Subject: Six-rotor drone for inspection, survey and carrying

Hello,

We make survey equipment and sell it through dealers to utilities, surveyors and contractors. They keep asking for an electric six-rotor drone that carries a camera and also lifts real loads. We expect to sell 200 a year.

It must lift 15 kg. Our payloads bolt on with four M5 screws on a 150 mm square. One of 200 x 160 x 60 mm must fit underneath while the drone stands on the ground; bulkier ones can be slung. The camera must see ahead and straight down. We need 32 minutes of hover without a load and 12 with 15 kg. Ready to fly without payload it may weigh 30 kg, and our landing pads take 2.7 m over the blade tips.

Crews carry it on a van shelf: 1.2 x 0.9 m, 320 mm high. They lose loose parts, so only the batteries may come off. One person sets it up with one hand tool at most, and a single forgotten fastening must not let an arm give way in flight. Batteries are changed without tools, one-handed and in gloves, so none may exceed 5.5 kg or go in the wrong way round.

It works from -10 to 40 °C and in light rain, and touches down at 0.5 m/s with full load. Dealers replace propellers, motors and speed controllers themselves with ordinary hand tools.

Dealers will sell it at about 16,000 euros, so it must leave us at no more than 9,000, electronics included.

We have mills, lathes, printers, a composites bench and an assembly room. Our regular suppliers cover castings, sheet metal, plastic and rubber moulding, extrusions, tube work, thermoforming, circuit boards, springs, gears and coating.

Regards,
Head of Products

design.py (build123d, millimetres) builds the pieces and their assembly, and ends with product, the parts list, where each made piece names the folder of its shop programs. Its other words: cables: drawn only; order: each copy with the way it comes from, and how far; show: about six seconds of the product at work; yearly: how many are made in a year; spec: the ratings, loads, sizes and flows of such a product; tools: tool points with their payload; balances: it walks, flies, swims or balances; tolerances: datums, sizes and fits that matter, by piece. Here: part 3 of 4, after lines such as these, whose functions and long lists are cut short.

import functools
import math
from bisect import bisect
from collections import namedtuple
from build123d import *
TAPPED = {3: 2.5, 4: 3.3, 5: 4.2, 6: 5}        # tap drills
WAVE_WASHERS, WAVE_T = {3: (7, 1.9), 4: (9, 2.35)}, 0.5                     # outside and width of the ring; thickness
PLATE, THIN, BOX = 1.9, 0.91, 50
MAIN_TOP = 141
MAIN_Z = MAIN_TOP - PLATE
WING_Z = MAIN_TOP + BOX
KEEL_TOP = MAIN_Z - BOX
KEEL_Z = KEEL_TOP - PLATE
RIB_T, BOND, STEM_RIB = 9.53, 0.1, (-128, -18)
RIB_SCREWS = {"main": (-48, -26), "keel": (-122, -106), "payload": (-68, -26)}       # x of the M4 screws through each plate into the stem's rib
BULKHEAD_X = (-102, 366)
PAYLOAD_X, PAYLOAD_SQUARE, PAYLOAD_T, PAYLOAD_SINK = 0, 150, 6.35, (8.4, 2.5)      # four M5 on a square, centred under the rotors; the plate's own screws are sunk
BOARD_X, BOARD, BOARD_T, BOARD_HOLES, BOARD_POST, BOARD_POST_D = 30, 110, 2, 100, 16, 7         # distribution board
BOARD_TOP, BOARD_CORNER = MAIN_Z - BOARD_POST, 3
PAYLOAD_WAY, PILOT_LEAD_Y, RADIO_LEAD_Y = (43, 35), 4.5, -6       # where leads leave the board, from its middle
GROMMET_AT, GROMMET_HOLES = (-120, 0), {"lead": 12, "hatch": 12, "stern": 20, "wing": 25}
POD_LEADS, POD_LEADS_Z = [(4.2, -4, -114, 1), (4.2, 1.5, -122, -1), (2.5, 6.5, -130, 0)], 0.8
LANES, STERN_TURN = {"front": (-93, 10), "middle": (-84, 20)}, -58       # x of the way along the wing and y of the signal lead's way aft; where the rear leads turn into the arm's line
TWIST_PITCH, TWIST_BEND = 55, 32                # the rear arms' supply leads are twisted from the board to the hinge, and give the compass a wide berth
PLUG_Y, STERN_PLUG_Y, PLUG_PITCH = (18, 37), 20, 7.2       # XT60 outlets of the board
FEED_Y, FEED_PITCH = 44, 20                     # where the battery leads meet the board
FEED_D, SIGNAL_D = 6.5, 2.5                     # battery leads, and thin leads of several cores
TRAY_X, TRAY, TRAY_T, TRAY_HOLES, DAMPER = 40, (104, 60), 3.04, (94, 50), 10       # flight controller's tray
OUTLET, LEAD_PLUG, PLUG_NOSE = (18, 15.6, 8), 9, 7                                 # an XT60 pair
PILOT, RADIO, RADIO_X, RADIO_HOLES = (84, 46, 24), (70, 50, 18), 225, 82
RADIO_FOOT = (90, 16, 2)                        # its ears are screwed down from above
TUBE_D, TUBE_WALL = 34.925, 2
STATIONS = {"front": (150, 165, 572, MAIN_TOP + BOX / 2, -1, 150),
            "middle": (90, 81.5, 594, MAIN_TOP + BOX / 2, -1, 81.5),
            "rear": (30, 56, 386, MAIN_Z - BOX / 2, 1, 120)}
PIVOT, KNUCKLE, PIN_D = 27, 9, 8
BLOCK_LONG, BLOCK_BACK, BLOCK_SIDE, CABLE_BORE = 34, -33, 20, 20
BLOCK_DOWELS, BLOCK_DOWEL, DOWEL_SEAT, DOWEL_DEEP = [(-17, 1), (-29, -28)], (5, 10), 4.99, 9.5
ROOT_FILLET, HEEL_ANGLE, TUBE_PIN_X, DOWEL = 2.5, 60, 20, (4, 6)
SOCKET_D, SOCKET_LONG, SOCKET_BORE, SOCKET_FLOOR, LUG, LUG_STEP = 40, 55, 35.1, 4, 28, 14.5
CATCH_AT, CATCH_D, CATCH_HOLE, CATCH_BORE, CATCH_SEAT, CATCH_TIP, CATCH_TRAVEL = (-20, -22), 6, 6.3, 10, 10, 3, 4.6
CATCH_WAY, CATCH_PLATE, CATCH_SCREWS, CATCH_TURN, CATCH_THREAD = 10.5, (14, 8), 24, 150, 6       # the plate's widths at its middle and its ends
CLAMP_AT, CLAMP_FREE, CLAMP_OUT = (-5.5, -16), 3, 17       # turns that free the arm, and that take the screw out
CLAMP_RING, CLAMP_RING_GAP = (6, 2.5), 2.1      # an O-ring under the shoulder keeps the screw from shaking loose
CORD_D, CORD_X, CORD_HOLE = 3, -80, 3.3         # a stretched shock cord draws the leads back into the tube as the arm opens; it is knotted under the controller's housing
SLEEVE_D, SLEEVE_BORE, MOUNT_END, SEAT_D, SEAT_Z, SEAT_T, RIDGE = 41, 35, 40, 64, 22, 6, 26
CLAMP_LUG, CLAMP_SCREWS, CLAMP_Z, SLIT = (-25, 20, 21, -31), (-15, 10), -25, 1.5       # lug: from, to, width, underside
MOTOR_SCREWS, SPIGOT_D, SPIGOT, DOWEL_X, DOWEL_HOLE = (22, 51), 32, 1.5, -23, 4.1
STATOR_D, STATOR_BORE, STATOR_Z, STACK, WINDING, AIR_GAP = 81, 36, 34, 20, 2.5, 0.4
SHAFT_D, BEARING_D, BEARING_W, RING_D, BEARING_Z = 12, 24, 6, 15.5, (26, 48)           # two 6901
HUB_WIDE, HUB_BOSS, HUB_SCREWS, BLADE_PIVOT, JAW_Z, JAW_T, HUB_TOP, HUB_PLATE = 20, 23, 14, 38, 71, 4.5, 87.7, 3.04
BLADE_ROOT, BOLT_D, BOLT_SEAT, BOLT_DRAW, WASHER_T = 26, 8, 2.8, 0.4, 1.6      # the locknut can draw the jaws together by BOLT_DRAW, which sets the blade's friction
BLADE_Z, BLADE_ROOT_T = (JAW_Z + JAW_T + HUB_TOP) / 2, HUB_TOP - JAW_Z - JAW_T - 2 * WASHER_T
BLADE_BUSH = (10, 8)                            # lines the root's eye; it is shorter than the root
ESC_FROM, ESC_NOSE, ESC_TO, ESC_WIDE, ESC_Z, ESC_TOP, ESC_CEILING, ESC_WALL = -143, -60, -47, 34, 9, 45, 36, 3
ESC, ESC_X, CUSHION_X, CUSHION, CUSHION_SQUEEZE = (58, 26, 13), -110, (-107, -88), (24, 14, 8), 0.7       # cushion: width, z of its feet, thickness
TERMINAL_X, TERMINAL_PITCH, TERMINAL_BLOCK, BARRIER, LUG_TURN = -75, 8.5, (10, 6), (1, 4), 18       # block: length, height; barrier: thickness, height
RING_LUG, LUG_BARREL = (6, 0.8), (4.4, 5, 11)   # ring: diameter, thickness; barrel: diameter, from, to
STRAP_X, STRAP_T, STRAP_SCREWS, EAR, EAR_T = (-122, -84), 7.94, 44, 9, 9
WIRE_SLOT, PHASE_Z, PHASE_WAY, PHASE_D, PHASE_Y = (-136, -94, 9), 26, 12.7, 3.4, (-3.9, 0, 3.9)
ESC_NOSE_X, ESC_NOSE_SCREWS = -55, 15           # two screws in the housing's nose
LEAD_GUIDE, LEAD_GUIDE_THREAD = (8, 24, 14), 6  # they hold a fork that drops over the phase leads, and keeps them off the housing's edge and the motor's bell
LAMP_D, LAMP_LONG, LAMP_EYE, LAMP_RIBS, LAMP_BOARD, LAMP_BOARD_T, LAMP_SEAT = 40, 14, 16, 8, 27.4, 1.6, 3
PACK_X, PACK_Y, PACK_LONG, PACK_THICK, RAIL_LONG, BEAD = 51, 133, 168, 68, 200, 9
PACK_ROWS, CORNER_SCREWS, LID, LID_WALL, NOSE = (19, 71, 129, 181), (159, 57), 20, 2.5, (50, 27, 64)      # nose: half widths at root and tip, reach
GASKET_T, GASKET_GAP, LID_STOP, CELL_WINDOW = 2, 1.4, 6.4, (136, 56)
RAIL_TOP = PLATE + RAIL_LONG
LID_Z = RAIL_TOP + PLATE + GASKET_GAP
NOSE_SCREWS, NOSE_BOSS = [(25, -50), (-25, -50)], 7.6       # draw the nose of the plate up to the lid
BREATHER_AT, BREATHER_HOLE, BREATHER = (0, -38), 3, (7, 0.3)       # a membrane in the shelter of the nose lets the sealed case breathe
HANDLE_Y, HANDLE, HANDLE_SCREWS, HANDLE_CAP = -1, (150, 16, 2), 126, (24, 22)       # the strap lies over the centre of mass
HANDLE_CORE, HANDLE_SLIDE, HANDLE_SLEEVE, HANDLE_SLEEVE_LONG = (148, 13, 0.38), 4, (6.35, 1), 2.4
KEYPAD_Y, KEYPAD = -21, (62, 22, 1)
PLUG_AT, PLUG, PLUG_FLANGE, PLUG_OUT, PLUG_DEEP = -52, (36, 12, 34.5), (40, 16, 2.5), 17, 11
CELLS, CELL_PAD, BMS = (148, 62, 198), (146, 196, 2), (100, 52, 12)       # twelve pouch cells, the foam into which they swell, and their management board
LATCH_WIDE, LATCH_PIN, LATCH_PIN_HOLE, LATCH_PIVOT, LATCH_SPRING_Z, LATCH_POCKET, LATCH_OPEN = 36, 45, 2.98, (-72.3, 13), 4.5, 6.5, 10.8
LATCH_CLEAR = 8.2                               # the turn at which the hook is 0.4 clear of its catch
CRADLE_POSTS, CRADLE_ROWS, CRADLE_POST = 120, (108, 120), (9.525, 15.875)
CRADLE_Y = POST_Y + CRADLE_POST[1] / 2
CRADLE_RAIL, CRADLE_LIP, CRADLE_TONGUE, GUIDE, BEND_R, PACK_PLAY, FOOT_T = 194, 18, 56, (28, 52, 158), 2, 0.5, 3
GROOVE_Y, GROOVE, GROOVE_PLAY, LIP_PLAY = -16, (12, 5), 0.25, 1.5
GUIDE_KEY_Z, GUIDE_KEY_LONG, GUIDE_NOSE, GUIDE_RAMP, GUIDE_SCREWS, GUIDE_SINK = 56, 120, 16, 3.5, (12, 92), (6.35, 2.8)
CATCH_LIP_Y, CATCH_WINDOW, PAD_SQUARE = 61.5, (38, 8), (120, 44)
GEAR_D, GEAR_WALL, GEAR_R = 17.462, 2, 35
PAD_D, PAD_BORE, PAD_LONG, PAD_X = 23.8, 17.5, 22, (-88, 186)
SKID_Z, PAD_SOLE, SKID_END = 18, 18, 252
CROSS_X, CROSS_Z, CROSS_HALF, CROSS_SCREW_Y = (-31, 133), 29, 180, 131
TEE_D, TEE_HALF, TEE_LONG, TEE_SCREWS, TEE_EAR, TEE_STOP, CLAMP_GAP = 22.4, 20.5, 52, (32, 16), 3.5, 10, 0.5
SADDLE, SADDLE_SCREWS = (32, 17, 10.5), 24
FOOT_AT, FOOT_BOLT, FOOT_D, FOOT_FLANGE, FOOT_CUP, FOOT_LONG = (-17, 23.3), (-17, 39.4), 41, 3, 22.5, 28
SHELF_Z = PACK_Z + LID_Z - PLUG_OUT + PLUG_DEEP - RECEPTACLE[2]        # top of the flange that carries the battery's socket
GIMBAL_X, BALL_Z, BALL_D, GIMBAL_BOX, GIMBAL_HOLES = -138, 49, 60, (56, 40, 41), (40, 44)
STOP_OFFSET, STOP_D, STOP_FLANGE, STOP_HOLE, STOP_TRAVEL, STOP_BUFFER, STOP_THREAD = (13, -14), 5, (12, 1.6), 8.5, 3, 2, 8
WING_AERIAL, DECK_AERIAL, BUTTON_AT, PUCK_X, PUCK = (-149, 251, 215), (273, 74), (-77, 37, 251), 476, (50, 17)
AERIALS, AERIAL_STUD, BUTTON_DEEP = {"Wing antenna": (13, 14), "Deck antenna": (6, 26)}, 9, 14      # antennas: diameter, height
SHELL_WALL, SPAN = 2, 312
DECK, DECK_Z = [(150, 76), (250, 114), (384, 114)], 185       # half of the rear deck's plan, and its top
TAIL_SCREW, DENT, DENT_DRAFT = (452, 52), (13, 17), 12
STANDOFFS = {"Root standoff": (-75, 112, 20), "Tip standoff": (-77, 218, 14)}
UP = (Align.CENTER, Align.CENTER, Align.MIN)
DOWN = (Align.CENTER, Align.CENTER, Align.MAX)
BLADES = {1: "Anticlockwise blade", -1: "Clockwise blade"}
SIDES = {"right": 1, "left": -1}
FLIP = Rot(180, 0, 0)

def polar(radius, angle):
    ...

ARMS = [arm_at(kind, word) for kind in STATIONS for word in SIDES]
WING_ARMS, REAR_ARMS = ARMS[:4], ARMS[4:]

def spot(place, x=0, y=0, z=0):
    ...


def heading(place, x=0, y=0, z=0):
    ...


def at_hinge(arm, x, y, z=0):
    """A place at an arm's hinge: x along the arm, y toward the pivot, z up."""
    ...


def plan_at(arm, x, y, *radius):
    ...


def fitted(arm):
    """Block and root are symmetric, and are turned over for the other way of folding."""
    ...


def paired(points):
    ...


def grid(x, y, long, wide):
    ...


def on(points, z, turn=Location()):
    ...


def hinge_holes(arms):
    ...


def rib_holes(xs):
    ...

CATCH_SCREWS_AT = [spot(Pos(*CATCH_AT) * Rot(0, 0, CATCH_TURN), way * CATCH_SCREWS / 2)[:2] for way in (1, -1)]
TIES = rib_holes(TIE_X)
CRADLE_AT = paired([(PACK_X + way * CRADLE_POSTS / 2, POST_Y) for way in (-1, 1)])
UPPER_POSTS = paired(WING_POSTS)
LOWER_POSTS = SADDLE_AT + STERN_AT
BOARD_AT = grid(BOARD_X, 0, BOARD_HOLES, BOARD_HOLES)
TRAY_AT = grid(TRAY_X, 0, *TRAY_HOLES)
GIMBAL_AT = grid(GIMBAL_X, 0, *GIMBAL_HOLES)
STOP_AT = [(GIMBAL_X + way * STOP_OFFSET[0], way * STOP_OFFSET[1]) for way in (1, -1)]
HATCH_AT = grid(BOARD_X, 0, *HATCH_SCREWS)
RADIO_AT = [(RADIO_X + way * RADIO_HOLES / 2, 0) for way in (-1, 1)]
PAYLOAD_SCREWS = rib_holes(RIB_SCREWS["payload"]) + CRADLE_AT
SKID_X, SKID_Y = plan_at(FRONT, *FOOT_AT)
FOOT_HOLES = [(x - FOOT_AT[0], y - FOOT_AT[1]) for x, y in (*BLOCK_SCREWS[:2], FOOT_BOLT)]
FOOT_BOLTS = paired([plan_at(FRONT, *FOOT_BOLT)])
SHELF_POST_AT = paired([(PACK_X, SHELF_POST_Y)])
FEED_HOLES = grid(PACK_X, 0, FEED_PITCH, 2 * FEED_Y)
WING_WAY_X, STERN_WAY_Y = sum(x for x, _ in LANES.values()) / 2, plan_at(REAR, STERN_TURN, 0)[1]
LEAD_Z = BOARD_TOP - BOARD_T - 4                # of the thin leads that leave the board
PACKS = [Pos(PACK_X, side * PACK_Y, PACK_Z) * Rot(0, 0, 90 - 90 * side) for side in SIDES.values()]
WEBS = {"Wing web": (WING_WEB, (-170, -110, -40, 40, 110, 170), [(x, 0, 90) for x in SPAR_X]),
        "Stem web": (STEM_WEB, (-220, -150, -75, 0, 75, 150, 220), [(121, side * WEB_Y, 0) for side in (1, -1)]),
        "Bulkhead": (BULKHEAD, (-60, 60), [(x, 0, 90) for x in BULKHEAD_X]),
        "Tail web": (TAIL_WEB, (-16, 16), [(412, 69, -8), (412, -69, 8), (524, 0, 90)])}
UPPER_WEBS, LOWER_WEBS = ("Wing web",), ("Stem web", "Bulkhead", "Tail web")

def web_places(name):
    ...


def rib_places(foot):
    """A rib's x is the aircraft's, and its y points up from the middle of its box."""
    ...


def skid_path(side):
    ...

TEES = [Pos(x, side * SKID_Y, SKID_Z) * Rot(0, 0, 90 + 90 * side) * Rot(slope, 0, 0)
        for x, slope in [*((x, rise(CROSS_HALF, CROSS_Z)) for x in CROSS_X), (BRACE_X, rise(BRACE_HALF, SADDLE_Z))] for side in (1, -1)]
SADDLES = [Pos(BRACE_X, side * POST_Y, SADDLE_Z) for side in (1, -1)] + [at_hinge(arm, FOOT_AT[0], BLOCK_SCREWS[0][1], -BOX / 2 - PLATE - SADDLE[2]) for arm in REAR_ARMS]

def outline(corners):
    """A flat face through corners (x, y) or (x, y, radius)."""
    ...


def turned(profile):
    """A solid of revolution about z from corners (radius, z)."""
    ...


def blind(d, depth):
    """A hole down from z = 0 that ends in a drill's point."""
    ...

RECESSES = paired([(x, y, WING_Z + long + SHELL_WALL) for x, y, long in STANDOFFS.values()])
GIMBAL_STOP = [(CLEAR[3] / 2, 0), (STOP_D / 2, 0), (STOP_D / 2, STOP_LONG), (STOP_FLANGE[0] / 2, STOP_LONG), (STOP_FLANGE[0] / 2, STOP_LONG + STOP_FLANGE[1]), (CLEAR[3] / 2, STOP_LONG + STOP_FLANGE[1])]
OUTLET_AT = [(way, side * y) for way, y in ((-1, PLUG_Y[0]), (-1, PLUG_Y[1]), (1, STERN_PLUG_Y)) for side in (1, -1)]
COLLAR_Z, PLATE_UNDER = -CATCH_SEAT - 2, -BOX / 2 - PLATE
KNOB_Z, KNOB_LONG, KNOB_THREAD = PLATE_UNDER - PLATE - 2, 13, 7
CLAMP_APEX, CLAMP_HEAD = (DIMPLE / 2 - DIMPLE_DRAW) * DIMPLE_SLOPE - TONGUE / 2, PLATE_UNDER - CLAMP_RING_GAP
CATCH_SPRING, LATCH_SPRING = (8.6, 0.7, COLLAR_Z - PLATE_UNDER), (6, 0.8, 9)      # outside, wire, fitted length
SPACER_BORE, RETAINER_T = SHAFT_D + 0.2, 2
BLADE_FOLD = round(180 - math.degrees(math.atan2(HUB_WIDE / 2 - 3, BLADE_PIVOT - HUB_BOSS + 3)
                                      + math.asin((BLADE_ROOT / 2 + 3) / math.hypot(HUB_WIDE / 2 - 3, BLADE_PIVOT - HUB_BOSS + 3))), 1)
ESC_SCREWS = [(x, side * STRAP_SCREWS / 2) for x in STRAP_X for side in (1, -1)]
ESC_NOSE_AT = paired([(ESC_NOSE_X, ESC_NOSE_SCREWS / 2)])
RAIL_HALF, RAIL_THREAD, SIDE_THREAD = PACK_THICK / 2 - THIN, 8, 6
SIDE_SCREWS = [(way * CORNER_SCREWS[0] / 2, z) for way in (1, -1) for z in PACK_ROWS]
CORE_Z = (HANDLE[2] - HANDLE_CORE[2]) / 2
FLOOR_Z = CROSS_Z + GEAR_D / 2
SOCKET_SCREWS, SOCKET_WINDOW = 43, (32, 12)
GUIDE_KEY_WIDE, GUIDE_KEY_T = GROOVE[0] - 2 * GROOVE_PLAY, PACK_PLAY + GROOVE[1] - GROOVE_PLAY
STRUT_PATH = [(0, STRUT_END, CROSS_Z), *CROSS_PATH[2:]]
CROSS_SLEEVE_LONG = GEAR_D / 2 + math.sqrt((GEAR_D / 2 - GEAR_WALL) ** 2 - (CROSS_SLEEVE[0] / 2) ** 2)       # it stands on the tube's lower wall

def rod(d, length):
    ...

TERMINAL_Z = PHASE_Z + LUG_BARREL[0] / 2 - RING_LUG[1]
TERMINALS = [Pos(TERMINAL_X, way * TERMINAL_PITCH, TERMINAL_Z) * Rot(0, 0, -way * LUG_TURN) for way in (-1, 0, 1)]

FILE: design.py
def pull_dowel(d, long, screw_d, deep):
    """A screw in its top draws it out."""
    with BuildPart() as part:
        add(rod(d, long))
        with Locations((0, 0, long)):
            add(blind(TAPPED[screw_d], deep), mode=Mode.SUBTRACT)
    return part.part


def make_hinge_pin():
    return pull_dowel(PIN_D, BOX, 5, 12)


def make_block_dowel():
    return pull_dowel(*BLOCK_DOWEL, 3, 6)


def insert(d, long):
    return turned([(d / 2, 0), (d / 2 + 0.5, 0), (d / 2 + 0.5, -long), (d / 2, -long)])


def make_blade_bush():
    (outer, long), inner = BLADE_BUSH, BOLT_D + 0.06
    return turned([(inner / 2, long / 2), (outer / 2, long / 2), (outer / 2, 0.4 - long / 2), (outer / 2 - 0.3, -long / 2), (inner / 2, -long / 2)])


def rubber_grommet(kind, sheet, cores=()):
    """It sits in a sheet that lies on z = 0; cores are its holes ((x, y), d)."""
    neck = GROMMET_HOLES[kind] / 2
    with BuildPart() as part:
        add(turned([(0, -2), (neck, -2), (neck + 1.5, -0.5), (neck + 1.5, 0), (neck, 0), (neck, sheet), (neck + 2, sheet), (neck + 2, sheet + 2), (0, sheet + 2)]))
        for at, d in cores:
            with Locations(at):
                Cylinder(d / 2, 2 * sheet + 4, mode=Mode.SUBTRACT)
    return part.part


def make_grommet():
    return rubber_grommet("lead", PLATE, [((0, 0), FEED_D)])


def make_hatch_grommet():
    return rubber_grommet("hatch", THIN)


def make_wing_grommet():
    return rubber_grommet("wing", RIB_T, [((x - WING_WAY_X, lift - POD_LEADS_Z), d) for x, _ in LANES.values() for d, lift, *_ in POD_LEADS])


def make_stern_grommet():
    return rubber_grommet("stern", PLATE, [((0, lift - POD_LEADS_Z), d) for d, lift, *_ in POD_LEADS])


def make_tube_plug():
    ribs = GEAR_D / 2 - GEAR_WALL + 0.02
    return turned([(0, 2.5), (GEAR_D / 2, 2.5, 1.5), (GEAR_D / 2, 0), (ribs, 0), (ribs, -9), (ribs - 1, -10), (0, -10)])


def make_battery_pad():
    return turned([(0, 0), (5, 0), (4.2, -FOOT_T), (0, -FOOT_T)])


def make_button():
    return turned([(0, -BUTTON_DEEP), (4.5, -BUTTON_DEEP), (5.6, -SHELL_WALL - 1), (5.6, -SHELL_WALL), (4.9, -SHELL_WALL), (4.9, 0), (7, 0), (7, 1), (5, 1.5), (4.6, 2.5), (0, 3)])


def make_outlet():
    """The board's half of an XT60 pair; its mouth is at x = 0 and looks along +x."""
    with BuildPart() as part:
        Box(*OUTLET, align=(Align.MAX, Align.CENTER, Align.CENTER))
        Box(PLUG_NOSE, OUTLET[1] - 2, OUTLET[2] - 2, align=(Align.MAX, Align.CENTER, Align.CENTER), mode=Mode.SUBTRACT)
    return part.part


def make_lead_plug():
    with BuildPart() as part:
        Box(LEAD_PLUG, *OUTLET[1:], align=(Align.MIN, Align.CENTER, Align.CENTER))
        Box(PLUG_NOSE - 0.5, OUTLET[1] - 1.96, OUTLET[2] - 1.96, align=(Align.MAX, Align.CENTER, Align.CENTER))
    return part.part


GIMBAL_TOP = MAIN_Z - DAMPER - BALL_Z           # the gimbal's parts are drawn about the middle of the ball
NECK_Z = GIMBAL_TOP - GIMBAL_BOX[2]


def make_gimbal_base():
    with BuildPart() as part:
        with BuildSketch(Plane.XY.offset(NECK_Z)):
            RectangleRounded(*GIMBAL_BOX[:2], 3)
        extrude(amount=GIMBAL_BOX[2])
        with BuildSketch(Plane.XY.offset(GIMBAL_TOP)):
            RectangleRounded(GIMBAL_BOX[0], GIMBAL_HOLES[1] + 10, 4)
        extrude(amount=-6)
        with Locations(*[(x, y, GIMBAL_TOP) for x, y in grid(0, 0, *GIMBAL_HOLES)]):
            Cylinder(1.5, 5, align=DOWN, mode=Mode.SUBTRACT)
        with Locations(*[(x - GIMBAL_X, y, GIMBAL_TOP) for x, y in STOP_AT]):
            Cylinder(1.5, STOP_THREAD, align=DOWN, mode=Mode.SUBTRACT)
        with Locations((0, 0, NECK_Z)):
            Cylinder(13.1, 12, align=UP, mode=Mode.SUBTRACT)
    return part.part


def make_gimbal_yoke():
    with BuildPart() as part:
        Sphere(BALL_D / 2)
        with BuildSketch(Plane.YZ):
            add(outline([(23, 0), (23, NECK_Z - 0.5, 8), (-23, NECK_Z - 0.5, 8), (-23, 0)]))
        extrude(amount=11, both=True)
        Cylinder(BALL_D / 2 + 1, 33, rotation=(90, 0, 0), mode=Mode.SUBTRACT)
        Cylinder(8.1, 48, rotation=(90, 0, 0), mode=Mode.SUBTRACT)
        with Locations((0, 0, NECK_Z - 1)):
            Cylinder(13, 12.9, align=UP)
    return part.part


def make_gimbal_head():
    with BuildPart() as part:
        Sphere(BALL_D / 2)
        Box(BALL_D, 32.6, BALL_D, mode=Mode.INTERSECT)
        Cylinder(8, 47.8, rotation=(90, 0, 0))
        Cylinder(13.1, BALL_D, rotation=(0, -90, 0), align=UP, mode=Mode.SUBTRACT)
    return part.part


def make_camera():
    return turned([(0, 0.1), (13, 0.1), (13, 27), (11, 27), (10, 25.5), (5, 26.6), (0, 27)])


# ---------------------------------------------------------------- where the copies stand
def each(frames, *places):
    return [frame * place for frame in frames for place in places or [Location()]]


def at_hinges(x, y, z=0):
    return [at_hinge(arm, x, y, z) for arm in ARMS]


def without(points, taken):
    return [p for p in points if all(math.dist(p, q) > 1 for q in taken)]


ABOUT, OVER, ALONG_X, ALONG_Y = Rot(0, 0, 180), Rot(0, 180, 0), Rot(0, 90, 0), Rot(90, 0, 0)       # the last two lay z along +x and -y
WING_TOP = WING_Z + PLATE
SHELL_SEATS = [Pos(*p) for p in RECESSES] + on(paired([TAIL_SCREW]), MAIN_TOP + SHELL_WALL)
PODS = [arm.pod for arm in ARMS]
ROTORS = each(PODS, Rot(0, 0, 90))
PIVOTS = each(ROTORS, Pos(BLADE_PIVOT, 0), ABOUT * Pos(BLADE_PIVOT, 0))
LAMPS = each(PODS, Pos(MOUNT_END, 0, 0) * ALONG_X)
LIDS = each(PACKS, Pos(0, 0, LID_Z))
CRADLES = [Pos(PACK_X, 0), Pos(PACK_X, 0) * ABOUT]
LEG_SOCKETS = [at_hinge(arm, *FOOT_AT, PLATE_UNDER) * turn for arm, turn in zip(ARMS, (FLIP, OVER))]
LEG_HOLES = [spot(socket, *hole)[:2] for socket in LEG_SOCKETS for hole in FOOT_HOLES]
SADDLE_SCREW_AT = each(SADDLES, *[Pos(way * SADDLE_SCREWS / 2, 0, -SADDLE[2]) * FLIP for way in (1, -1)])
OUTLETS = [Pos(BOARD_X + way * BOARD / 2, y, BOARD_TOP - BOARD_T - OUTLET[2] / 2) * Rot(0, 0, 90 - 90 * way) for way, y in OUTLET_AT]
MASTS = [Pos(*p) for p in paired([WING_AERIAL, (*DECK_AERIAL, DECK_Z)])]
BALL = Pos(GIMBAL_X, 0, BALL_Z)
HANDLE_ENDS = each(LIDS, *[Pos(way * HANDLE_SCREWS / 2, HANDLE_Y, LID) for way in (1, -1)])
TEE_HOLES = each(TEES, *[Pos(way * TEE_SCREWS[0] / 2, TEE_SCREWS[1]) for way in (1, -1)])
CROSS_HOLES = paired([(x, CROSS_SCREW_Y) for x in CROSS_X])
PILOT_Z = MAIN_TOP + DAMPER + TRAY_T
LID_SEATS = each(LIDS, *on(grid(0, 0, *CORNER_SCREWS), LID_WALL))
SOCKET_SEATS = each(CRADLES, *[Pos(way * SOCKET_SCREWS / 2, PACK_Y + PLUG_AT, SHELF_Z - PLATE) * FLIP for way in (1, -1)])

GUIDE_KEYS = each(CRADLES, *[Plane((way * (PACK_LONG / 2 + PACK_PLAY), PACK_Y + GROOVE_Y, GUIDE_KEY_Z), (0, 0, 1), (-way, 0, 0)).location for way in (1, -1)])
GUIDE_HOLES = each(GUIDE_KEYS, *[Pos(along, 0) for along in GUIDE_SCREWS])
STRUTS = [Pos(CROSS_X[0], 0), Pos(CROSS_X[0], 0) * ABOUT]
NOSE_BULKHEAD, STERN_BULKHEAD = web_places("Bulkhead")

AT = {
    **{name: web_places(name) for name in WEBS},
    "Frame post": on(UPPER_POSTS, MAIN_TOP) + on(LOWER_POSTS, KEEL_TOP),
    "Wing rib": rib_places(MAIN_TOP),
    "Stem rib": rib_places(KEEL_TOP),
    "Tie bolt, thread lock": on(TIES, WING_TOP),
    "Cradle post": on(CRADLE_AT, KEEL_TOP),
    "Clinch nut": on(paired([TAIL_SCREW]), MAIN_Z, FLIP),
    **{name: on(paired([at]), WING_Z) for name, at in STANDOFFS.items()},
    "Hatch nut": on(HATCH_AT, KEEL_TOP),
    "Main plate screw, thread lock": (on(hinge_holes(REAR_ARMS) + LOWER_POSTS + CRADLE_AT + rib_holes(RIB_SCREWS["main"]), MAIN_TOP)
                                      + on(without(hinge_holes(WING_ARMS) + UPPER_POSTS, LEG_HOLES), MAIN_Z, FLIP)),
    "Wing screw, thread lock": on(hinge_holes(WING_ARMS) + UPPER_POSTS, WING_TOP),
    "Keel screw, thread lock": on(without(hinge_holes(REAR_ARMS) + LOWER_POSTS + rib_holes(RIB_SCREWS["keel"]), [spot(p)[:2] for p in SADDLE_SCREW_AT]), KEEL_Z, FLIP),
    "Payload screw, thread lock": on(PAYLOAD_SCREWS, KEEL_Z - PAYLOAD_T + PAYLOAD_SINK[1], FLIP),
    "Shell washer": SHELL_SEATS,
    "Shell screw": each(SHELL_SEATS, Pos(0, 0, WAVE_T)),
    "Hatch screw, thread lock": on(HATCH_AT, KEEL_Z - THIN, FLIP),
    "Hatch grommet": [Pos(BOARD_X, 0, KEEL_Z - THIN) * Pos(*PAYLOAD_WAY)],
    "Board post": on(BOARD_AT, BOARD_TOP),
    "Board screw, thread lock": on(BOARD_AT, MAIN_TOP) + on(BOARD_AT, BOARD_TOP - BOARD_T, FLIP),
    "Outlet": OUTLETS,
    "Lead plug": OUTLETS,
    "Damper": on(TRAY_AT, MAIN_TOP),
    "Gimbal damper": on(GIMBAL_AT, MAIN_Z, FLIP),
    "Gimbal stop": on(STOP_AT, MAIN_Z - DAMPER),
    "Stop buffer": on(STOP_AT, MAIN_TOP + STOP_TRAVEL),
    "Stop screw, thread lock": on(STOP_AT, MAIN_Z - DAMPER + GIMBAL_STOP[-1][1]),
    "Damper screw, thread lock": on(TRAY_AT, MAIN_Z, FLIP) + on(GIMBAL_AT, MAIN_TOP),
    "Grommet": [*on([GROMMET_AT, *FEED_HOLES], MAIN_Z), NOSE_BULKHEAD * Pos(0, LEAD_Z - KEEL_TOP - BOX / 2)],
    "Wing grommet": each(rib_places(MAIN_TOP), Pos(WING_WAY_X, POD_LEADS_Z)),
    "Stern grommet": [STERN_BULKHEAD * Pos(side * STERN_WAY_Y, POD_LEADS_Z) for side in (1, -1)],
    "Radio nut": on(RADIO_AT, MAIN_Z, FLIP),
    "Radio screw, thread lock": on(RADIO_AT, MAIN_TOP + RADIO_FOOT[2]),
    "Wing antenna": MASTS[:2],
    "Deck antenna": MASTS[2:],
    "Antenna nut": each(MASTS, Pos(0, 0, -SHELL_WALL) * FLIP),
    "Button": [Pos(*p) for p in paired([BUTTON_AT])],

    "Hinge block": [fitted(arm) for arm in ARMS],
    **{f"{kind.title()} root": [fitted(arm) for arm in ARMS if arm.kind == kind] for kind in STATIONS},
    "Block dowel": [at_hinge(arm, *at) * face * Pos(0, 0, BOX / 2 + PLATE - BLOCK_DOWEL[1]) for arm in ARMS for face in (Location(), FLIP) for at in BLOCK_DOWELS],
    "Tube dowel": at_hinges(TUBE_PIN_X, 0, SOCKET_D / 2 - DOWEL[1]),
    "Hinge pin": at_hinges(0, PIVOT, -BOX / 2),
    "Hinge bush": each(at_hinges(0, PIVOT), Pos(0, 0, LUG / 2), FLIP * Pos(0, 0, LUG / 2)),
    "Catch pin": at_hinges(*CATCH_AT),
    "Catch spring": at_hinges(*CATCH_AT, PLATE_UNDER),
    "Catch plate": [at_hinge(arm, *CATCH_AT, PLATE_UNDER - PLATE) * Rot(0, 0, arm.hand * CATCH_TURN) for arm in ARMS],
    "Catch screw, thread lock": [at_hinge(arm, *at, PLATE_UNDER - PLATE) * FLIP for arm in ARMS for at in CATCH_SCREWS_AT],
    "Catch knob": at_hinges(*CATCH_AT, KNOB_Z),
    "Clamp screw": at_hinges(*CLAMP_AT),
    "Clamp ring": at_hinges(*CLAMP_AT, CLAMP_HEAD + CLAMP_RING_GAP / 2),

    **{f"{kind.title()} tube": [arm.pod for arm in ARMS if arm.kind == kind] for kind in STATIONS},
    "Tube liner": [arm.pod for arm in REAR_ARMS],
    **{name: PODS for name in ("Motor mount", "Controller housing", "Speed controller", "Motor base", "Stator")},
    "Mount dowel": each(PODS, Pos(DOWEL_X, 0, SEAT_Z - SEAT_T)),
    "Mount screw, thread lock": each(PODS, *[Pos(x, -CLAMP_LUG[2] / 2, CLAMP_Z) * ALONG_Y for x in CLAMP_SCREWS]),
    "Controller cushion": each(PODS, *[Plane.YZ.offset(x - CUSHION[2] / 2).location for x in CUSHION_X]),
    "Phase lug": each(PODS, *TERMINALS),
    "Terminal screw, thread lock": each(each(PODS, *TERMINALS), Pos(0, 0, RING_LUG[1])),
    "Lead guide": each(PODS, Pos(0, 0, ESC_CEILING) * Plane.YZ.offset(ESC_NOSE_X - LEAD_GUIDE[0] / 2).location),
    "Lead guide screw": each(PODS, *on(ESC_NOSE_AT, ESC_CEILING + ESC_WALL)),
    "Housing strap": each(PODS, *[Plane.YZ.offset(x - STRAP_T / 2).location for x in STRAP_X]),
    "Housing screw, thread lock": each(PODS, *on(ESC_SCREWS, ESC_Z + EAR_T)),
    "Lamp lens": LAMPS,
    "Lamp board": each(LAMPS, Pos(0, 0, LAMP_SEAT - LAMP_BOARD_T)),
    "Motor screw, thread lock": each(PODS, *on(grid(0, 0, *MOTOR_SCREWS), SEAT_Z - SEAT_T, FLIP)),
    **{f"Bearing {ring} ring": each(PODS, *[Pos(0, 0, z) for z in BEARING_Z]) for ring in ("outer", "inner")},
    **{name: ROTORS for name in ("Motor cap", "Motor shaft", "Magnet ring", "Propeller hub")},
    "Bearing spacer": each(ROTORS, Pos(0, 0, BEARING_Z[0] + BEARING_W)),
    "Shaft retainer": each(ROTORS, Pos(0, 0, BEARING_Z[0] - RETAINER_T)),
    "Retainer screw, thread lock": each(ROTORS, Pos(0, 0, BEARING_Z[0] - RETAINER_T) * FLIP),
    "Hub plate": each(ROTORS, Pos(0, 0, HUB_TOP)),
    "Hub screw, thread lock": each(ROTORS, *[Pos(way * HUB_SCREWS, 0, HUB_TOP + HUB_PLATE) for way in (1, -1)]),
    "Blade bolt": each(PIVOTS, Pos(0, 0, HUB_TOP + HUB_PLATE)),
    "Blade washer": each(PIVOTS, Pos(0, 0, JAW_Z + JAW_T), Pos(0, 0, HUB_TOP - WASHER_T)),
    "Blade bush": each(PIVOTS, Pos(0, 0, BLADE_Z)),
    "Blade locknut": each(PIVOTS, Pos(0, 0, JAW_Z) * FLIP),
    **{name: [pivot * Pos(0, 0, BLADE_Z) for k, pivot in enumerate(PIVOTS) if ARMS[k // 2].spin == spin] for spin, name in BLADES.items()},

    **{name: CRADLES for name in ("Battery cradle", "Bay boot")},
    "Guide key": GUIDE_KEYS,
    "Guide screw, thread lock": each(GUIDE_HOLES, Pos(0, 0, GUIDE_KEY_T - GUIDE_SINK[1])),
    "Guide nut": each(GUIDE_HOLES, Pos(0, 0, -PLATE) * FLIP),
    "Cradle screw, thread lock": each(CRADLES, *[Pos(way * CRADLE_POSTS / 2, CRADLE_Y + PLATE, z) * Rot(-90, 0, 0) for way in (1, -1) for z in CRADLE_ROWS]),
    "Battery pad": each(CRADLES, *on(grid(0, PACK_Y, *PAD_SQUARE), FLOOR_Z + PLATE, FLIP)),
    "Battery socket": each(CRADLES, Pos(0, PACK_Y + PLUG_AT, SHELF_Z)),
    "Socket washer": SOCKET_SEATS,
    "Socket screw": each(SOCKET_SEATS, Pos(0, 0, WAVE_T)),
    "Shelf post": on(SHELF_POST_AT, MAIN_TOP),
    "Shelf screw, thread lock": on(SHELF_POST_AT, MAIN_Z, FLIP) + on(SHELF_POST_AT, SHELF_Z),
    "Pack floor": PACKS,
    "End rail": each(PACKS, Pos(PACK_LONG / 2, 0, PLATE), Pos(-PACK_LONG / 2, 0, RAIL_TOP) * OVER),
    "Pack side": each(each(PACKS, Location(), ABOUT), Pos(0, -RAIL_HALF, PLATE) * ALONG_Y),
    "Side screw, thread lock": each(each(PACKS, Location(), ABOUT), *[Pos(x, -PACK_THICK / 2, PLATE + z) * ALONG_Y for x, z in SIDE_SCREWS]),
    "Floor screw, thread lock": each(PACKS, *on(grid(0, 0, *CORNER_SCREWS), 0, FLIP)),
    "Cell block": each(PACKS, Pos(0, 0, PLATE)),
    "Cell pad": each(each(PACKS, Location(), ABOUT), Pos(0, -CELLS[1] / 2, PLATE + CELLS[2] / 2) * ALONG_Y),
    "Management board": each(PACKS, Pos(0, 0, PLATE + CELLS[2])),
    **{name: LIDS for name in ("Pack lid", "Pack latch")},
    "Lid washer": LID_SEATS,
    "Lid screw": each(LID_SEATS, Pos(0, 0, WAVE_T)),
    "Pack plug": each(LIDS, Pos(0, PLUG_AT, -PLUG_OUT)),
    "Nose plate": each(PACKS, Pos(0, 0, RAIL_TOP)),
    "Lid gasket": each(LIDS, Pos(0, 0, -GASKET_GAP)),
    "Pack vent": each(LIDS, Pos(*BREATHER_AT, -GASKET_GAP)),
    "Nose insert": each(LIDS, *on(NOSE_SCREWS, -GASKET_GAP, FLIP)),
    "Nose screw, thread lock": each(PACKS, *on(NOSE_SCREWS, RAIL_TOP, FLIP)),
    "Keypad": each(LIDS, Pos(0, KEYPAD_Y, LID)),
    **{name: HANDLE_ENDS for name in ("Strap insert", "Strap sleeve")},
    "Strap core": each(LIDS, Pos(0, HANDLE_Y, LID + CORE_Z)),
    "Carrying strap": each(LIDS, Pos(0, HANDLE_Y, LID)),
    "Strap cap": each(HANDLE_ENDS, Pos(0, 0, HANDLE_SLEEVE_LONG)),
    "Strap screw, thread lock": each(HANDLE_ENDS, Pos(0, 0, HANDLE_SLEEVE_LONG + PLATE)),
    "Latch pin": each(LIDS, Pos(-LATCH_PIN / 2, *LATCH_PIVOT) * ALONG_X),
    "Latch spring": each(LIDS, Pos(0, 1 - NOSE[2], LATCH_SPRING_Z) * ALONG_Y),

    "Cradle strut": STRUTS,
    "Strut plug": each(STRUTS, Pos(*STRUT_PATH[0]) * ALONG_Y),
    "Cross sleeve": on(CROSS_HOLES, FLOOR_Z - CROSS_SLEEVE_LONG),
    "Cross screw": on(CROSS_HOLES, FLOOR_Z + PLATE),
    "Cross locknut": on(CROSS_HOLES, CROSS_Z - GEAR_D / 2, FLIP),
    "Tee half": each(TEES, Location(), OVER),
    "Tee screw": each(TEE_HOLES, Pos(0, 0, TEE_EAR)),
    "Tee locknut": each(TEE_HOLES, Pos(0, 0, -TEE_EAR) * FLIP),
    "Skid pad": on([(x - PAD_LONG / 2, side * SKID_Y) for side in (1, -1) for x in PAD_X], SKID_Z, ALONG_X),
    "Tube plug": [Plane(end, z_dir=Vector(end) - Vector(before)).location for *_, before, end in map(skid_path, SIDES.values())],
    "Tube saddle": SADDLES + each(SADDLES, OVER),
    "Saddle screw, thread lock": SADDLE_SCREW_AT,
    "Leg socket": LEG_SOCKETS,
    "Leg screw, thread lock": on(LEG_HOLES, MAIN_Z - FOOT_FLANGE, FLIP),
    "Leg locknut": on(FOOT_BOLTS, MAIN_TOP),
}


def copies(*names, share=0, of=1):
    """The copies of these pieces; with share and of, those of one arm, blade or battery."""
    return [f"{name}-{k + 1}" for name in names for count in [len(AT.get(name, [0])) // of] for k in range(share * count, (share + 1) * count)]


def place_of(copy):
    name, number = copy.rsplit("-", 1)
    return AT[name][int(number) - 1]


def tube_of(k):
    return f"{ARMS[k].kind.title()} tube-{k % 2 + 1}"


def liner_of(k):
    return copies("Tube liner", share=k % 2, of=2) if ARMS[k].kind == "rear" else []


def root_of(k):
    return f"{ARMS[k].kind.title()} root-{k % 2 + 1}"


def blade_of(k):
    spin = ARMS[k // 2].spin
    return f"{BLADES[spin]}-{sum(ARMS[j // 2].spin == spin for j in range(k + 1))}"


# ---------------------------------------------------------------- cables
def lead(d, colour, *corners):
    """A cable from the first to the last of the corners (body, point), bent round the others at 3 diameters."""
    points = [Vector(p) for _, p in corners]
    ways = [(b - a).normalized() for a, b in zip(points, points[1:])]
    through = [(corners[0][0], points[0], ways[0])]
    for (body, _), point, before, after in zip(corners[1:], points[1:], ways, ways[1:]):
        reach = 3.05 * d * math.tan(math.radians(before.get_angle(after)) / 2)
        through += [(body, point - before * reach, before), (body, point + after * reach, after)] if reach > 0.1 else [(body, point, after)]
    through.append((corners[-1][0], points[-1], ways[-1]))
    return {"d": d, "finish": f"{colour} rubber", "through": [[body, [round(v, 2) for v in p], [round(v, 4) for v in way]] for body, p, way in through]}


def held(body, place, *points):
    return [(body, spot(place, *p)) for p in points]


def framed(*points):
    return held("frame", Location(), *points)


PILOT_FRONT, PILOT_BACK, PILOT_TOP = TRAY_X - PILOT[0] / 2, TRAY_X + PILOT[0] / 2, PILOT_Z + PILOT[2]
RADIO_FRONT, RADIO_TOP = RADIO_X - RADIO[0] / 2, MAIN_TOP + RADIO[2]
SLACK_FROM = SOCKET_LONG + 8
SLACK_SWING, SLACK_CREST, SLACK_FLANK, SLACK_ENTRY, SLACK_GAIN = 11.5, 20.5, 6.2, 9.7, 12       # waves in the tube; each crossing stores SLACK_GAIN of lead


def slack(arm, lift):
    """The corners of the waves that store what the fold draws out of the tube."""
    x, count = SLACK_FROM, math.ceil(PIVOT * math.radians(arm.fold) / SLACK_GAIN)
    crests = [(x + SLACK_ENTRY + k * (SLACK_CREST + SLACK_FLANK) + end, SLACK_SWING * (-1) ** k, lift) for k in range(count + 1) for end in (0, SLACK_CREST)]
    return [(x, 0, lift), *crests, (crests[-1][0] + SLACK_ENTRY, 0, lift)]


def twist(path, first, last):
    """The corners of one lead of a twisted pair along a path. It leaves at the angle first, from above the path toward its left, and arrives at last."""
    line, radius = FilletPolyline(*path, radius=TWIST_BEND), (POD_LEADS[1][1] - POD_LEADS[0][1]) / 2
    sweep = 360 * round(line.length / TWIST_PITCH) + last - first
    count, corners = round(sweep / 45), []
    for k in range(count + 1):
        along = line % (k / count)
        left = Vector(0, 0, 1).cross(along).normalized()
        up, across = polar(radius, first + sweep * k / count)
        corners.append(tuple(line @ (k / count) + along.cross(left) * up + left * across))
    return corners


def stern_way(arm, outlet, lift, pin):
    """The corners of a rear arm's lead from the board, or the flight controller, to its hinge."""
    (x, y, z), side, stern, (turn_x, way) = outlet, arm.side, BULKHEAD_X[1], plan_at(arm, STERN_TURN, 0)
    if not pin:
        level = arm.pod.position.Z + lift
        return [(PILOT_BACK, side * 12, 162), (118, side * 12, 162), (118, side * 12, 125), (stern - 90, side * 12, 125), (stern - 25, way, level), (turn_x, way, level)]
    level, place = arm.pod.position.Z + (POD_LEADS[0][1] + POD_LEADS[1][1]) / 2, 90 + 90 * pin
    return [(x, y + pin * PLUG_PITCH / 2, z), *twist([(x + 15, y, z), (stern - 90, y, z), (stern - 25, way, level), (stern - 6, way, level)], place - 90, place),
            *twist([(stern + 6, way, level), (turn_x, way, level), (*plan_at(arm, -BLOCK_LONG + 4, 0), level)], place, place)]


def pod_leads(k):
    arm, side, body = ARMS[k], ARMS[k].side, f"{ARMS[k].name} arm"
    leads = []
    for d, lift, rise_at, pin in POD_LEADS:
        x, y, z = spot(OUTLETS[k], LEAD_PLUG)
        across = pin if arm.kind == "rear" else side * pin        # in both rear arms the same pole lies on top, so that what is left of their fields cancels at the compass
        y, level = y + across * PLUG_PITCH / 2, arm.pod.position.Z + lift
        colour = {-1: "red", 1: "black", 0: "grey"}[across * round(heading(OUTLETS[k], y=1)[1])]
        if arm.kind == "rear":
            start = stern_way(arm, spot(OUTLETS[k], LEAD_PLUG), lift, pin)
        else:
            lane, aft = LANES[arm.kind]
            start = [(x, y, z), (lane, y, z), (lane, y, level)] if pin else [(PILOT_FRONT, side * aft, level), (lane, side * aft, level)]
            behind = [(-130, side * 196), plan_at(arm, -BLOCK_LONG - 5, -30), plan_at(arm, -BLOCK_LONG - 5, 0)] if arm.kind == "front" else [plan_at(arm, -BLOCK_LONG - 18, 0)]
            start += [(*p, level) for p in [(lane, side * 120), *behind]]
        leads.append(lead(d, colour, *framed(*start), *held("frame", arm.hinge, (-24, 0, lift)), *held(body, arm.hinge, *slack(arm, lift)),
                          *held(body, arm.pod, (rise_at, 0, lift), (rise_at, 0, ESC_CEILING - ESC[2]))))
    for y, terminal in zip(PHASE_Y, TERMINALS):
        fan = held(body, arm.pod * terminal, *[(x, 0, PHASE_Z - TERMINAL_Z) for x in (LUG_BARREL[2], (TERMINAL_PITCH - PHASE_Y[-1]) / polar(1, LUG_TURN)[1])])
        leads.append(lead(PHASE_D, "black", *fan, *held(body, arm.pod, (-41, y, PHASE_Z), (-31.5, y, STATOR_Z - WINDING))))
    # The cord is lashed to the leads where they enter the tube, and passes beside those that rise to the controller
    over = POD_LEADS[-1][1] + (SIGNAL_D + CORD_D) / 2
    leads.append(lead(CORD_D, "black", *held(body, arm.hinge, (SLACK_FROM, 0, over)),
                      *held(body, arm.pod, (-170, 0, over), (-145, 6, over), (-105, 6, 5), (CORD_X - 14, 0, 5), (CORD_X, 0, 5), (CORD_X, 0, TUBE_D / 2 + CORD_D))))
    return leads + [lead(2.5, "grey", *held(body, arm.pod, (-100, 0, ESC_CEILING - ESC[2]), (-100, 0, 0), (MOUNT_END + LAMP_SEAT - LAMP_BOARD_T, 0, 0)))]


def battery_leads(k):
    top, level, y = PLATE + CELLS[2], LID_Z + 6, PACK_Y + PLUG_AT
    inside, outside = functools.partial(held, f"{list(SIDES)[k]} battery", PACKS[k]), functools.partial(held, "frame", CRADLES[k])
    to_plug = lambda x: inside((x, -BMS[1] / 2, level), (x, PLUG_AT + PLUG[1] / 2, level))
    leads = [lead(1.5, "grey", *inside((0, KEYPAD_Y, top + BMS[2]), (0, KEYPAD_Y, LID_Z + LID))), lead(SIGNAL_D, "grey", *to_plug(0)),
             lead(SIGNAL_D, "grey", *outside((0, y, SHELF_Z), (0, y, 191), (-20, 50, 191), (-20, 15, 191), (-20, 15, PILOT_TOP)))]
    for way, colour in ((1, "red"), (-1, "black")):
        x = way * FEED_PITCH / 2
        leads += [lead(2, colour, *inside((way * 62, -18, top), (way * 62, -18, level), (way * BMS[0] / 2, -18, level))),       # a flat braid of 40 square mm
                  lead(FEED_D, colour, *to_plug(x)), lead(FEED_D, colour, *outside((x, y, SHELF_Z), (x, y, 190), (x, FEED_Y, 154), (x, FEED_Y, BOARD_TOP)))]
    return leads


def body_leads():
    low, board_back = LEAD_Z, BOARD_X + BOARD / 2
    leads = [lead(2.5, "grey", *framed(*[(x, PILOT_LEAD_Y, z) for x, z in ((board_back, low), (112, low), (112, 158), (PILOT_BACK, 158))])),
             lead(2.5, "grey", *framed(*[(x, RADIO_LEAD_Y, z) for x, z in ((board_back, low), (124, low), (124, 148), (RADIO_FRONT, 148))])),
             lead(2.5, "grey", *framed((BOARD_X - BOARD / 2, 0, low), (GIMBAL_X + GIMBAL_BOX[0] / 2, 0, low))),
             lead(3, "black", *framed(*[(x, 1.6, z) for x, z in ((GROMMET_AT[0], MAIN_Z - DAMPER), (GROMMET_AT[0], 166), (PILOT_FRONT, 166))])),
             lead(3, "black", *framed((GROMMET_AT[0], -1.6, MAIN_Z - DAMPER), (GROMMET_AT[0], -1.6, 183), (-40, -1.6, 183), (-10, -6, 183), (RADIO_X, -6, 183), (RADIO_X, -6, RADIO_TOP))),
             lead(3, "black", *framed((PILOT_BACK, 19, 156), (RADIO_FRONT, 19, 156))),
             lead(3, "black", *framed((PILOT_BACK, 0, 168), (300, 0, 168), (400, 0, 149), (PUCK_X - PUCK[0] / 2, 0, 149)))]
    # The leads of buttons and antennas lie in loops, long enough to plug them in with the shell held 130 above its seat
    for side in (1, -1):
        flip = lambda *points: framed(*[(x, side * y, z) for x, y, z in points])
        (bx, by, bz), (wx, wy, wz), (dx, dy), over = BUTTON_AT, WING_AERIAL, DECK_AERIAL, WING_TOP + 6
        leads += [lead(2.5, "grey", *flip((bx, by, bz - BUTTON_DEEP), (bx, by, 211), (110, by, 211), (110, 19, 211), (10, 19, 211), (10, 19, PILOT_TOP))),
                  lead(1.8, "black", *flip((wx, wy, wz - AERIAL_STUD), (wx, wy, over), (-110, 170, over), (-110, 12, over), (205, 12, over), (205, 12, RADIO_TOP))),
                  lead(1.8, "black", *flip((dx, dy, DECK_Z - AERIAL_STUD), (dx, dy, 150), (350, dy, 150), (350, 45, 150), (250, 45, 150), (250, RADIO[1] / 2, 150)))]
    return leads


# ---------------------------------------------------------------- what moves, what holds, and the order of assembly
ARM_PIECES = ("Hinge bush", "Tube dowel", "Motor mount", "Mount dowel", "Mount screw, thread lock", "Controller housing", "Speed controller", "Housing strap", "Housing screw, thread lock",
              "Controller cushion", "Phase lug", "Terminal screw, thread lock", "Lead guide", "Lead guide screw", "Lamp lens", "Lamp board", "Motor base", "Stator", "Bearing outer ring", "Motor screw, thread lock")
ROTOR_PIECES = ("Motor cap", "Motor shaft", "Magnet ring", "Bearing inner ring", "Bearing spacer", "Shaft retainer", "Retainer screw, thread lock", "Propeller hub", "Hub plate",
                "Hub screw, thread lock", "Blade bolt", "Blade washer", "Blade locknut")
PACK_PIECES = ("Pack floor", "End rail", "Pack side", "Side screw, thread lock", "Floor screw, thread lock", "Cell block", "Cell pad", "Management board", "Pack lid", "Lid washer", "Lid screw",
               "Pack plug", "Nose plate", "Lid gasket", "Pack vent", "Nose insert", "Nose screw, thread lock", "Keypad", "Strap insert", "Strap sleeve", "Strap core", "Carrying strap", "Strap cap",
               "Strap screw, thread lock", "Latch pin", "Latch spring")
ABOVE, BELOW, PACK_LIFT = (0, 0, 1), (0, 0, -1), 240
PLAN = {"bodies": {"frame": ["Main plate-1"]}, "joins": [], "joints": [], "stops": [], "springs": [], "drives": []}


def join(how, firsts, seconds):
    """Each of the first copies with its share of the second."""
    PLAN["joins"] += [[first, seconds[k * len(seconds) // len(firsts)], how] for k, first in enumerate(firsts)]


def joint(name, kind, parent, body, members, place, axis, **more):
    PLAN["bodies"][body] = members
    PLAN["joints"].append({"name": name, "type": kind, "on": parent, "moves": body, "at": spot(place), "axis": heading(place, *axis), **more})


def stop(name, at, *pair):
    PLAN["stops"].append({"joint": name, "at": at, "between": pair})


def unlocked(arm):
    return {f"{arm.name} clamp": 360 * CLAMP_FREE, f"{arm.name} catch": CATCH_TRAVEL}


def blades_stowed(arm):
    turn, first, second = (12 * arm.side, 93 - 3 * arm.side, -93 - 3 * arm.side) if arm.kind == "rear" else (0, 90, -90)
    return {f"{arm.name} rotor": turn, f"{arm.name} blade 1": first, f"{arm.name} blade 2": second}


def room_to_fold(k):
    """What moves before an arm folds: its locks and blades, the battery on its side, and the arm behind it."""
    arm = ARMS[k]
    word = arm.name.split()[1]
    first = {**room_to_fold(k + 2), f"{ARMS[k + 2].name} fold": ARMS[k + 2].fold} if k < 4 else {f"{word} latch": LATCH_OPEN, f"{word} battery": PACK_LIFT}
    return {**first, **blades_stowed(arm), **unlocked(arm)}

for k, arm in enumerate(ARMS):
    mine = functools.partial(copies, share=k, of=6)
    name, root, (block, catch, clamp) = arm.name, root_of(k), mine("Hinge block", "Catch pin", "Clamp screw")
    joint(f"{name} catch", "slide", "frame", f"{name} catch", mine("Catch pin", "Catch knob"), place_of(catch), BELOW, range=[0, CATCH_TRAVEL])
    joint(f"{name} clamp", "screw", "frame", f"{name} clamp", [clamp], place_of(clamp), BELOW, pitch=1, range=[0, 360 * CLAMP_OUT], comes_out=True)
    # Clamp and catch hold the open arm. Folded, it is strapped for transport; the strap is left out
    joint(f"{name} fold", "hinge", "frame", f"{name} arm", [tube_of(k), *liner_of(k), root, *mine(*ARM_PIECES)], at_hinge(arm, 0, PIVOT), (0, 0, arm.hand), range=[0, arm.fold],
          after=room_to_fold(k), holds_by=[clamp, root])
    joint(f"{name} rotor", "hinge", f"{name} arm", f"{name} rotor", mine(*ROTOR_PIECES), arm.pod * Pos(0, 0, BLADE_Z), ABOVE)
    stop(f"{name} catch", 0, catch, block)
    stop(f"{name} catch", CATCH_TRAVEL, catch, *mine("Catch plate"))
    for end in (0, arm.fold):
        stop(f"{name} fold", end, root, block)
    PLAN["springs"].append({"copy": mine("Catch spring")[0], "from": ["frame", spot(place_of(catch), z=PLATE_UNDER)], "to": [f"{name} catch", spot(place_of(catch), z=COLLAR_Z)]})
    # 0.095 N m an ampere: 40 A for good in the draught of its own fan, 63 A at the peak. Loaded hover takes 3 N m
    PLAN["drives"].append({"joint": f"{name} rotor", "by": mine("Stator", "Magnet ring"), "rated": 3.8, "peak": 6, "speed": 3700 * 6})
    for j in (2 * k, 2 * k + 1):
        pivot = f"{name} blade {j % 2 + 1}"
        joint(pivot, "hinge", f"{name} rotor", pivot, [blade_of(j), f"Blade bush-{j + 1}"], place_of(blade_of(j)), ABOVE, range=[-BLADE_FOLD, BLADE_FOLD], holds_by=[f"Blade washer-{2 * j + 1}", blade_of(j)])
        join("press", [f"Blade bush-{j + 1}"], [blade_of(j)])
        for end in (-BLADE_FOLD, BLADE_FOLD):
            stop(pivot, end, blade_of(j), *mine("Propeller hub"))
    for how, first, second in (("press", "Hinge pin", "Hinge block"), ("glue", "Catch knob", "Catch pin"), ("press", "Mount dowel", "Motor mount"),
                               ("glue", "Lamp board", "Lamp lens"), ("glue", "Stator", "Motor base"), ("press", "Bearing outer ring", "Motor base"), ("press", "Magnet ring", "Motor cap"),
                               ("glue", "Magnet ring", "Motor cap"), ("press", "Motor shaft", "Motor cap"), ("press", "Block dowel", "Hinge block")):
        join(how, mine(first), mine(second))
    join("press", mine("Hinge bush", "Tube dowel"), [root])
    join("glue", [root, *liner_of(k), *mine("Controller cushion")], [tube_of(k)])
    join("glue", mine("Lamp lens"), liner_of(k) or [tube_of(k)])
    join("clamp", mine("Motor mount", "Housing strap"), [tube_of(k)])

for k, word in enumerate(SIDES):
    mine = functools.partial(copies, share=k, of=2)
    lid, latch, spring, floor = mine("Pack lid", "Pack latch", "Latch spring", "Pack floor")
    # The battery stands on its pads and its latch holds it down; only when it is lifted out does a hand hold it
    joint(f"{word} battery", "slide", "frame", f"{word} battery", mine(*PACK_PIECES), PACKS[k], ABOVE, range=[0, PACK_LIFT], comes_out=True, after={f"{word} latch": LATCH_OPEN}, holds_by="hand")
    joint(f"{word} latch", "hinge", f"{word} battery", f"{word} latch", [latch], LIDS[k] * Pos(0, *LATCH_PIVOT), (1, 0, 0), range=[0, LATCH_OPEN])
    stop(f"{word} battery", 0, floor, mine("Battery pad")[0])
    for end in (0, LATCH_OPEN):
        stop(f"{word} latch", end, latch, lid)
    PLAN["springs"].append({"copy": spring, "from": [f"{word} battery", spot(place_of(spring))], "to": [f"{word} latch", spot(place_of(spring), z=LATCH_SPRING[2])]})
    join("glue", mine("Cell block"), [floor])
    join("glue", mine("Management board", "Cell pad"), mine("Cell block"))       # adhesive tape
    join("glue", mine("Keypad", "Pack vent"), [lid, *mine("Nose plate")])       # self-adhesive
    # A bead of polyurethane sealant runs along every seam of the case
    for piece in (floor, *mine("Nose plate")):
        join("glue", mine("End rail", "Pack side"), [piece])
    for rail in mine("End rail"):
        join("glue", mine("Pack side"), [rail])
    join("press", mine("Strap insert", "Nose insert", "Latch pin"), [lid])       # the knurled inserts are pressed in hot
    join("overmould", mine("Carrying strap"), mine("Strap core"))
    join("press", mine("Guide nut"), mine("Battery cradle"))
    join("press", mine("Bay boot"), mine("Shelf post"))
    join("press", mine("Strut plug"), mine("Cradle strut"))
    join("glue", mine("Battery pad"), mine("Battery cradle"))        # self-adhesive
    skid = f"{word.title()} skid-1"
    join("glue", mine("Leg socket", "Skid pad"), [skid])
    join("press", mine("Tube plug"), [skid])                         # it holds by ribs that aren't drawn

GIMBAL = [("yaw", "Gimbal base-1", "Gimbal yoke-1", ABOVE, [-150, 150], 0.1), ("pitch", "Gimbal yoke-1", "Gimbal head-1", (0, 1, 0), [-90, 30], 0.06),
          ("roll", "Gimbal head-1", "Camera-1", (1, 0, 0), [-40, 40], 0.05)]
for parent, (axis, fixed, moving, way, span, torque) in zip(("frame", "gimbal yaw", "gimbal pitch"), GIMBAL):
    joint(f"gimbal {axis}", "hinge", parent, f"gimbal {axis}", [moving], BALL, way, range=span)
    PLAN["drives"].append({"joint": f"gimbal {axis}", "by": [fixed, moving], "rated": torque, "peak": 2 * torque, "speed": 90})

join("press", copies("Clinch nut", "Radio nut"), ["Main plate-1"])
join("press", copies(*STANDOFFS), ["Wing plate-1"])
join("press", copies("Hatch nut"), ["Keel plate-1"])
for webs, plate in ((WEBS, "Main plate-1"), (UPPER_WEBS, "Wing plate-1"), (LOWER_WEBS, "Keel plate-1")):
    join("glue", copies(*webs), [plate])
for rib, faces in (("Wing rib", ("Wing plate-1", "Main plate-1", *copies("Wing web"))), ("Stem rib", ("Main plate-1", "Keel plate-1"))):
    for face in faces:
        join("glue", copies(rib), [face])
join("glue", copies("Stem rib"), copies("Stem web"))
join("solder", copies("Outlet"), ["Distribution board-1"])
join("press", copies("Lead plug"), copies("Outlet"))                 # plugged in by hand and held by their sprung contacts
join("glue", ["Flight controller-1", "Satellite receiver-1"], ["Controller tray-1", "Main plate-1"])       # foam tape
join("glue", copies("Stop buffer"), copies("Gimbal stop"))
join("snap", copies("Button"), ["Top shell-1"])
join("snap", copies("Grommet"), ["Main plate-1"] * (1 + len(FEED_HOLES)) + ["Bulkhead-1"])
join("snap", copies("Wing grommet"), copies("Wing rib"))
join("snap", copies("Stern grommet", "Hatch grommet"), ["Bulkhead-2", "Bulkhead-2", "Hatch cover-1"])


def put(names, way=None, travel=40):
    return {"put": names, "from": [round(v, 5) for v in way], "travel": travel} if way else {"put": names}


def driven(names, travel=40, end=1):
    """Steps for screws, pins and nuts, which come along their own axes."""
    ways = {}
    for name in names:
        ways.setdefault(tuple(round(v, 5) + 0 for v in heading(place_of(name), z=end)), []).append(name)
    return [put(alike, way, travel) for way, alike in ways.items()]


def group(name, steps, way, travel):
    return [{"group": name, "steps": steps}, put([f"@{name}"], way, travel)]


def fold_steps(k):
    arm, mine = ARMS[k], functools.partial(copies, share=k, of=6)
    root = group(f"{arm.name} root", [put([root_of(k)]), *driven(mine("Hinge bush"), 20)], heading(arm.hinge, x=1), 60)
    return group(f"{arm.name} hinge", [put(mine("Hinge block")), *root, put(mine("Hinge pin"), ABOVE, 60)], BELOW if arm.kind == "rear" else ABOVE, 80)


def catch_steps(k):
    mine = functools.partial(copies, share=k, of=6)
    steps = [put(mine("Catch pin")), *[put(mine(name), BELOW) for name in ("Catch spring", "Catch plate", "Catch knob")]]
    return [*group(f"{ARMS[k].name} catch", steps, BELOW, 40), *driven(mine("Catch screw, thread lock"))]


def arm_steps(k):
    arm, mine = ARMS[k], functools.partial(copies, share=k, of=6)
    name, outward = arm.name, heading(arm.pod, x=1)
    outer, inner = mine("Bearing outer ring"), mine("Bearing inner ring")
    bell = group(f"{name} bell", [put(mine("Motor cap")), put(mine("Motor shaft"), ABOVE, 50), put(mine("Magnet ring"), BELOW, 50)], ABOVE, 50)
    motor = group(f"{name} motor", [put(mine("Motor base")), put([outer[0], inner[0]], BELOW), put(mine("Bearing spacer"), ABOVE), put([outer[1], inner[1]], ABOVE),
                                    put(mine("Stator"), ABOVE), *bell, put(mine("Shaft retainer"), BELOW), *driven(mine("Retainer screw, thread lock"))], ABOVE, 40)
    controller = [*[put(mine(piece), ABOVE) for piece in ("Controller cushion", "Speed controller", "Phase lug")], *driven(mine("Terminal screw, thread lock"))]
    housing = group(f"{name} housing", [put(mine("Controller housing")), put(mine("Lead guide"), BELOW), *driven(mine("Lead guide screw"))], ABOVE, 40)
    lamp = group(f"{name} lamp", [put(mine("Lamp lens")), *driven(mine("Lamp board"), 20, -1)], outward, 20)
    return [*group(f"{name} arm", [put([tube_of(k)]), *[put([liner], outward, 200) for liner in liner_of(k)], put(mine("Motor mount"), outward, 90), put(mine("Mount dowel"), ABOVE),
                                   *driven(mine("Mount screw, thread lock")), *motor, *driven(mine("Motor screw, thread lock"), 60), *controller, *housing,
                                   put(mine("Housing strap"), BELOW), *driven(mine("Housing screw, thread lock")), *lamp],
                   outward, 80), *driven(mine("Tube dowel"), 20)]


def propeller_steps(k):
    name, mine = ARMS[k].name, functools.partial(copies, share=k, of=6)
    washers = mine("Blade washer")
    blades = [step for j, bush in enumerate(mine("Blade bush")) for step in group(f"{name} blade {j + 1}", [put([blade_of(2 * k + j)]), put([bush], ABOVE, 20)], ABOVE, 40)]
    return [*group(f"{name} propeller", [put(mine("Propeller hub")), put(washers[::2], ABOVE), *blades, put(washers[1::2], ABOVE), put(mine("Hub plate"), ABOVE),
                                         *driven(mine("Blade bolt")), *driven(mine("Blade locknut"))], ABOVE, 40), *driven(mine("Hub screw, thread lock"))]


def harness_steps():
    """Each arm's leads, with their plug, have been fed through hinge and box. The slit grommets are wrapped round them through the plates' windows, and the plugs go in through the hatch."""
    grommets = [{"put": [name], "path": [way, (0, 0, 60)]} for name, way in zip(copies("Wing grommet", "Stern grommet"), [(0, -35, 0), (0, 35, 0), (-30, 0, 0), (-30, 0, 0)])]
    plugs = [{"put": [name], "path": [heading(place_of(name), x=10), (0, 0, -18), heading(place_of(name), x=-40), (0, 0, -40)]} for name in copies("Lead plug")]
    return grommets + plugs


def battery_steps(k):
    word, mine = list(SIDES)[k], functools.partial(copies, share=k, of=2)
    inward = heading(PACKS[k], y=-1)
    strap = group(f"{word} strap", [put(mine("Strap core")), put(mine("Carrying strap"), ABOVE)], ABOVE, 40)
    lid = group(f"{word} lid", [put(mine("Pack lid")), *driven(mine("Strap insert", "Nose insert")),
                                put(mine("Keypad"), ABOVE), *strap, put(mine("Strap sleeve"), ABOVE), put(mine("Strap cap"), ABOVE),
                                *driven(mine("Strap screw, thread lock")), put(mine("Latch spring"), inward)], ABOVE, 40)
    opened = {"at": spot(LIDS[k], 0, *LATCH_PIVOT), "axis": heading(LIDS[k], x=1), "angle": LATCH_CLEAR}
    pack = group(f"{word} battery", [put(mine("Pack floor")), put(mine("End rail"), ABOVE), *driven(mine("Floor screw, thread lock")), put(mine("Cell block"), ABOVE, 220),
                                     put(mine("Management board"), ABOVE), *driven(mine("Cell pad")), *driven(mine("Pack side")), *driven(mine("Side screw, thread lock")),
                                     *[put(mine(name), ABOVE) for name in ("Nose plate", "Pack vent", "Lid gasket", "Pack plug")],
                                     *lid, *driven(mine("Lid washer")), *driven(mine("Lid screw", "Nose screw, thread lock"))], ABOVE, PACK_LIFT)
    return [*pack, {**put(mine("Pack latch"), ABOVE, 50), "turn": opened}, *driven(mine("Latch pin"), 60)]


def cradle_steps(k):
    mine = functools.partial(copies, share=k, of=2)
    name = f"{list(SIDES)[k]} cradle"
    return [{"group": name, "steps": [put(mine("Battery cradle")), *driven(mine("Guide nut"), 30), *driven(mine("Guide key"), 20), *driven(mine("Guide screw, thread lock"), 20),
                                      put(mine("Battery pad"), ABOVE), put(mine("Battery socket"), ABOVE), *driven(mine("Socket washer"), 20), *driven(mine("Socket screw"), 20)]},
            {"put": [f"@{name}"], "path": [heading(CRADLES[k], y=60), (10, 0, 0), (0, 0, -PACK_LIFT)]},
            *driven(mine("Cradle screw, thread lock")), *driven([f"Shelf screw, thread lock-{k + 3}"])]
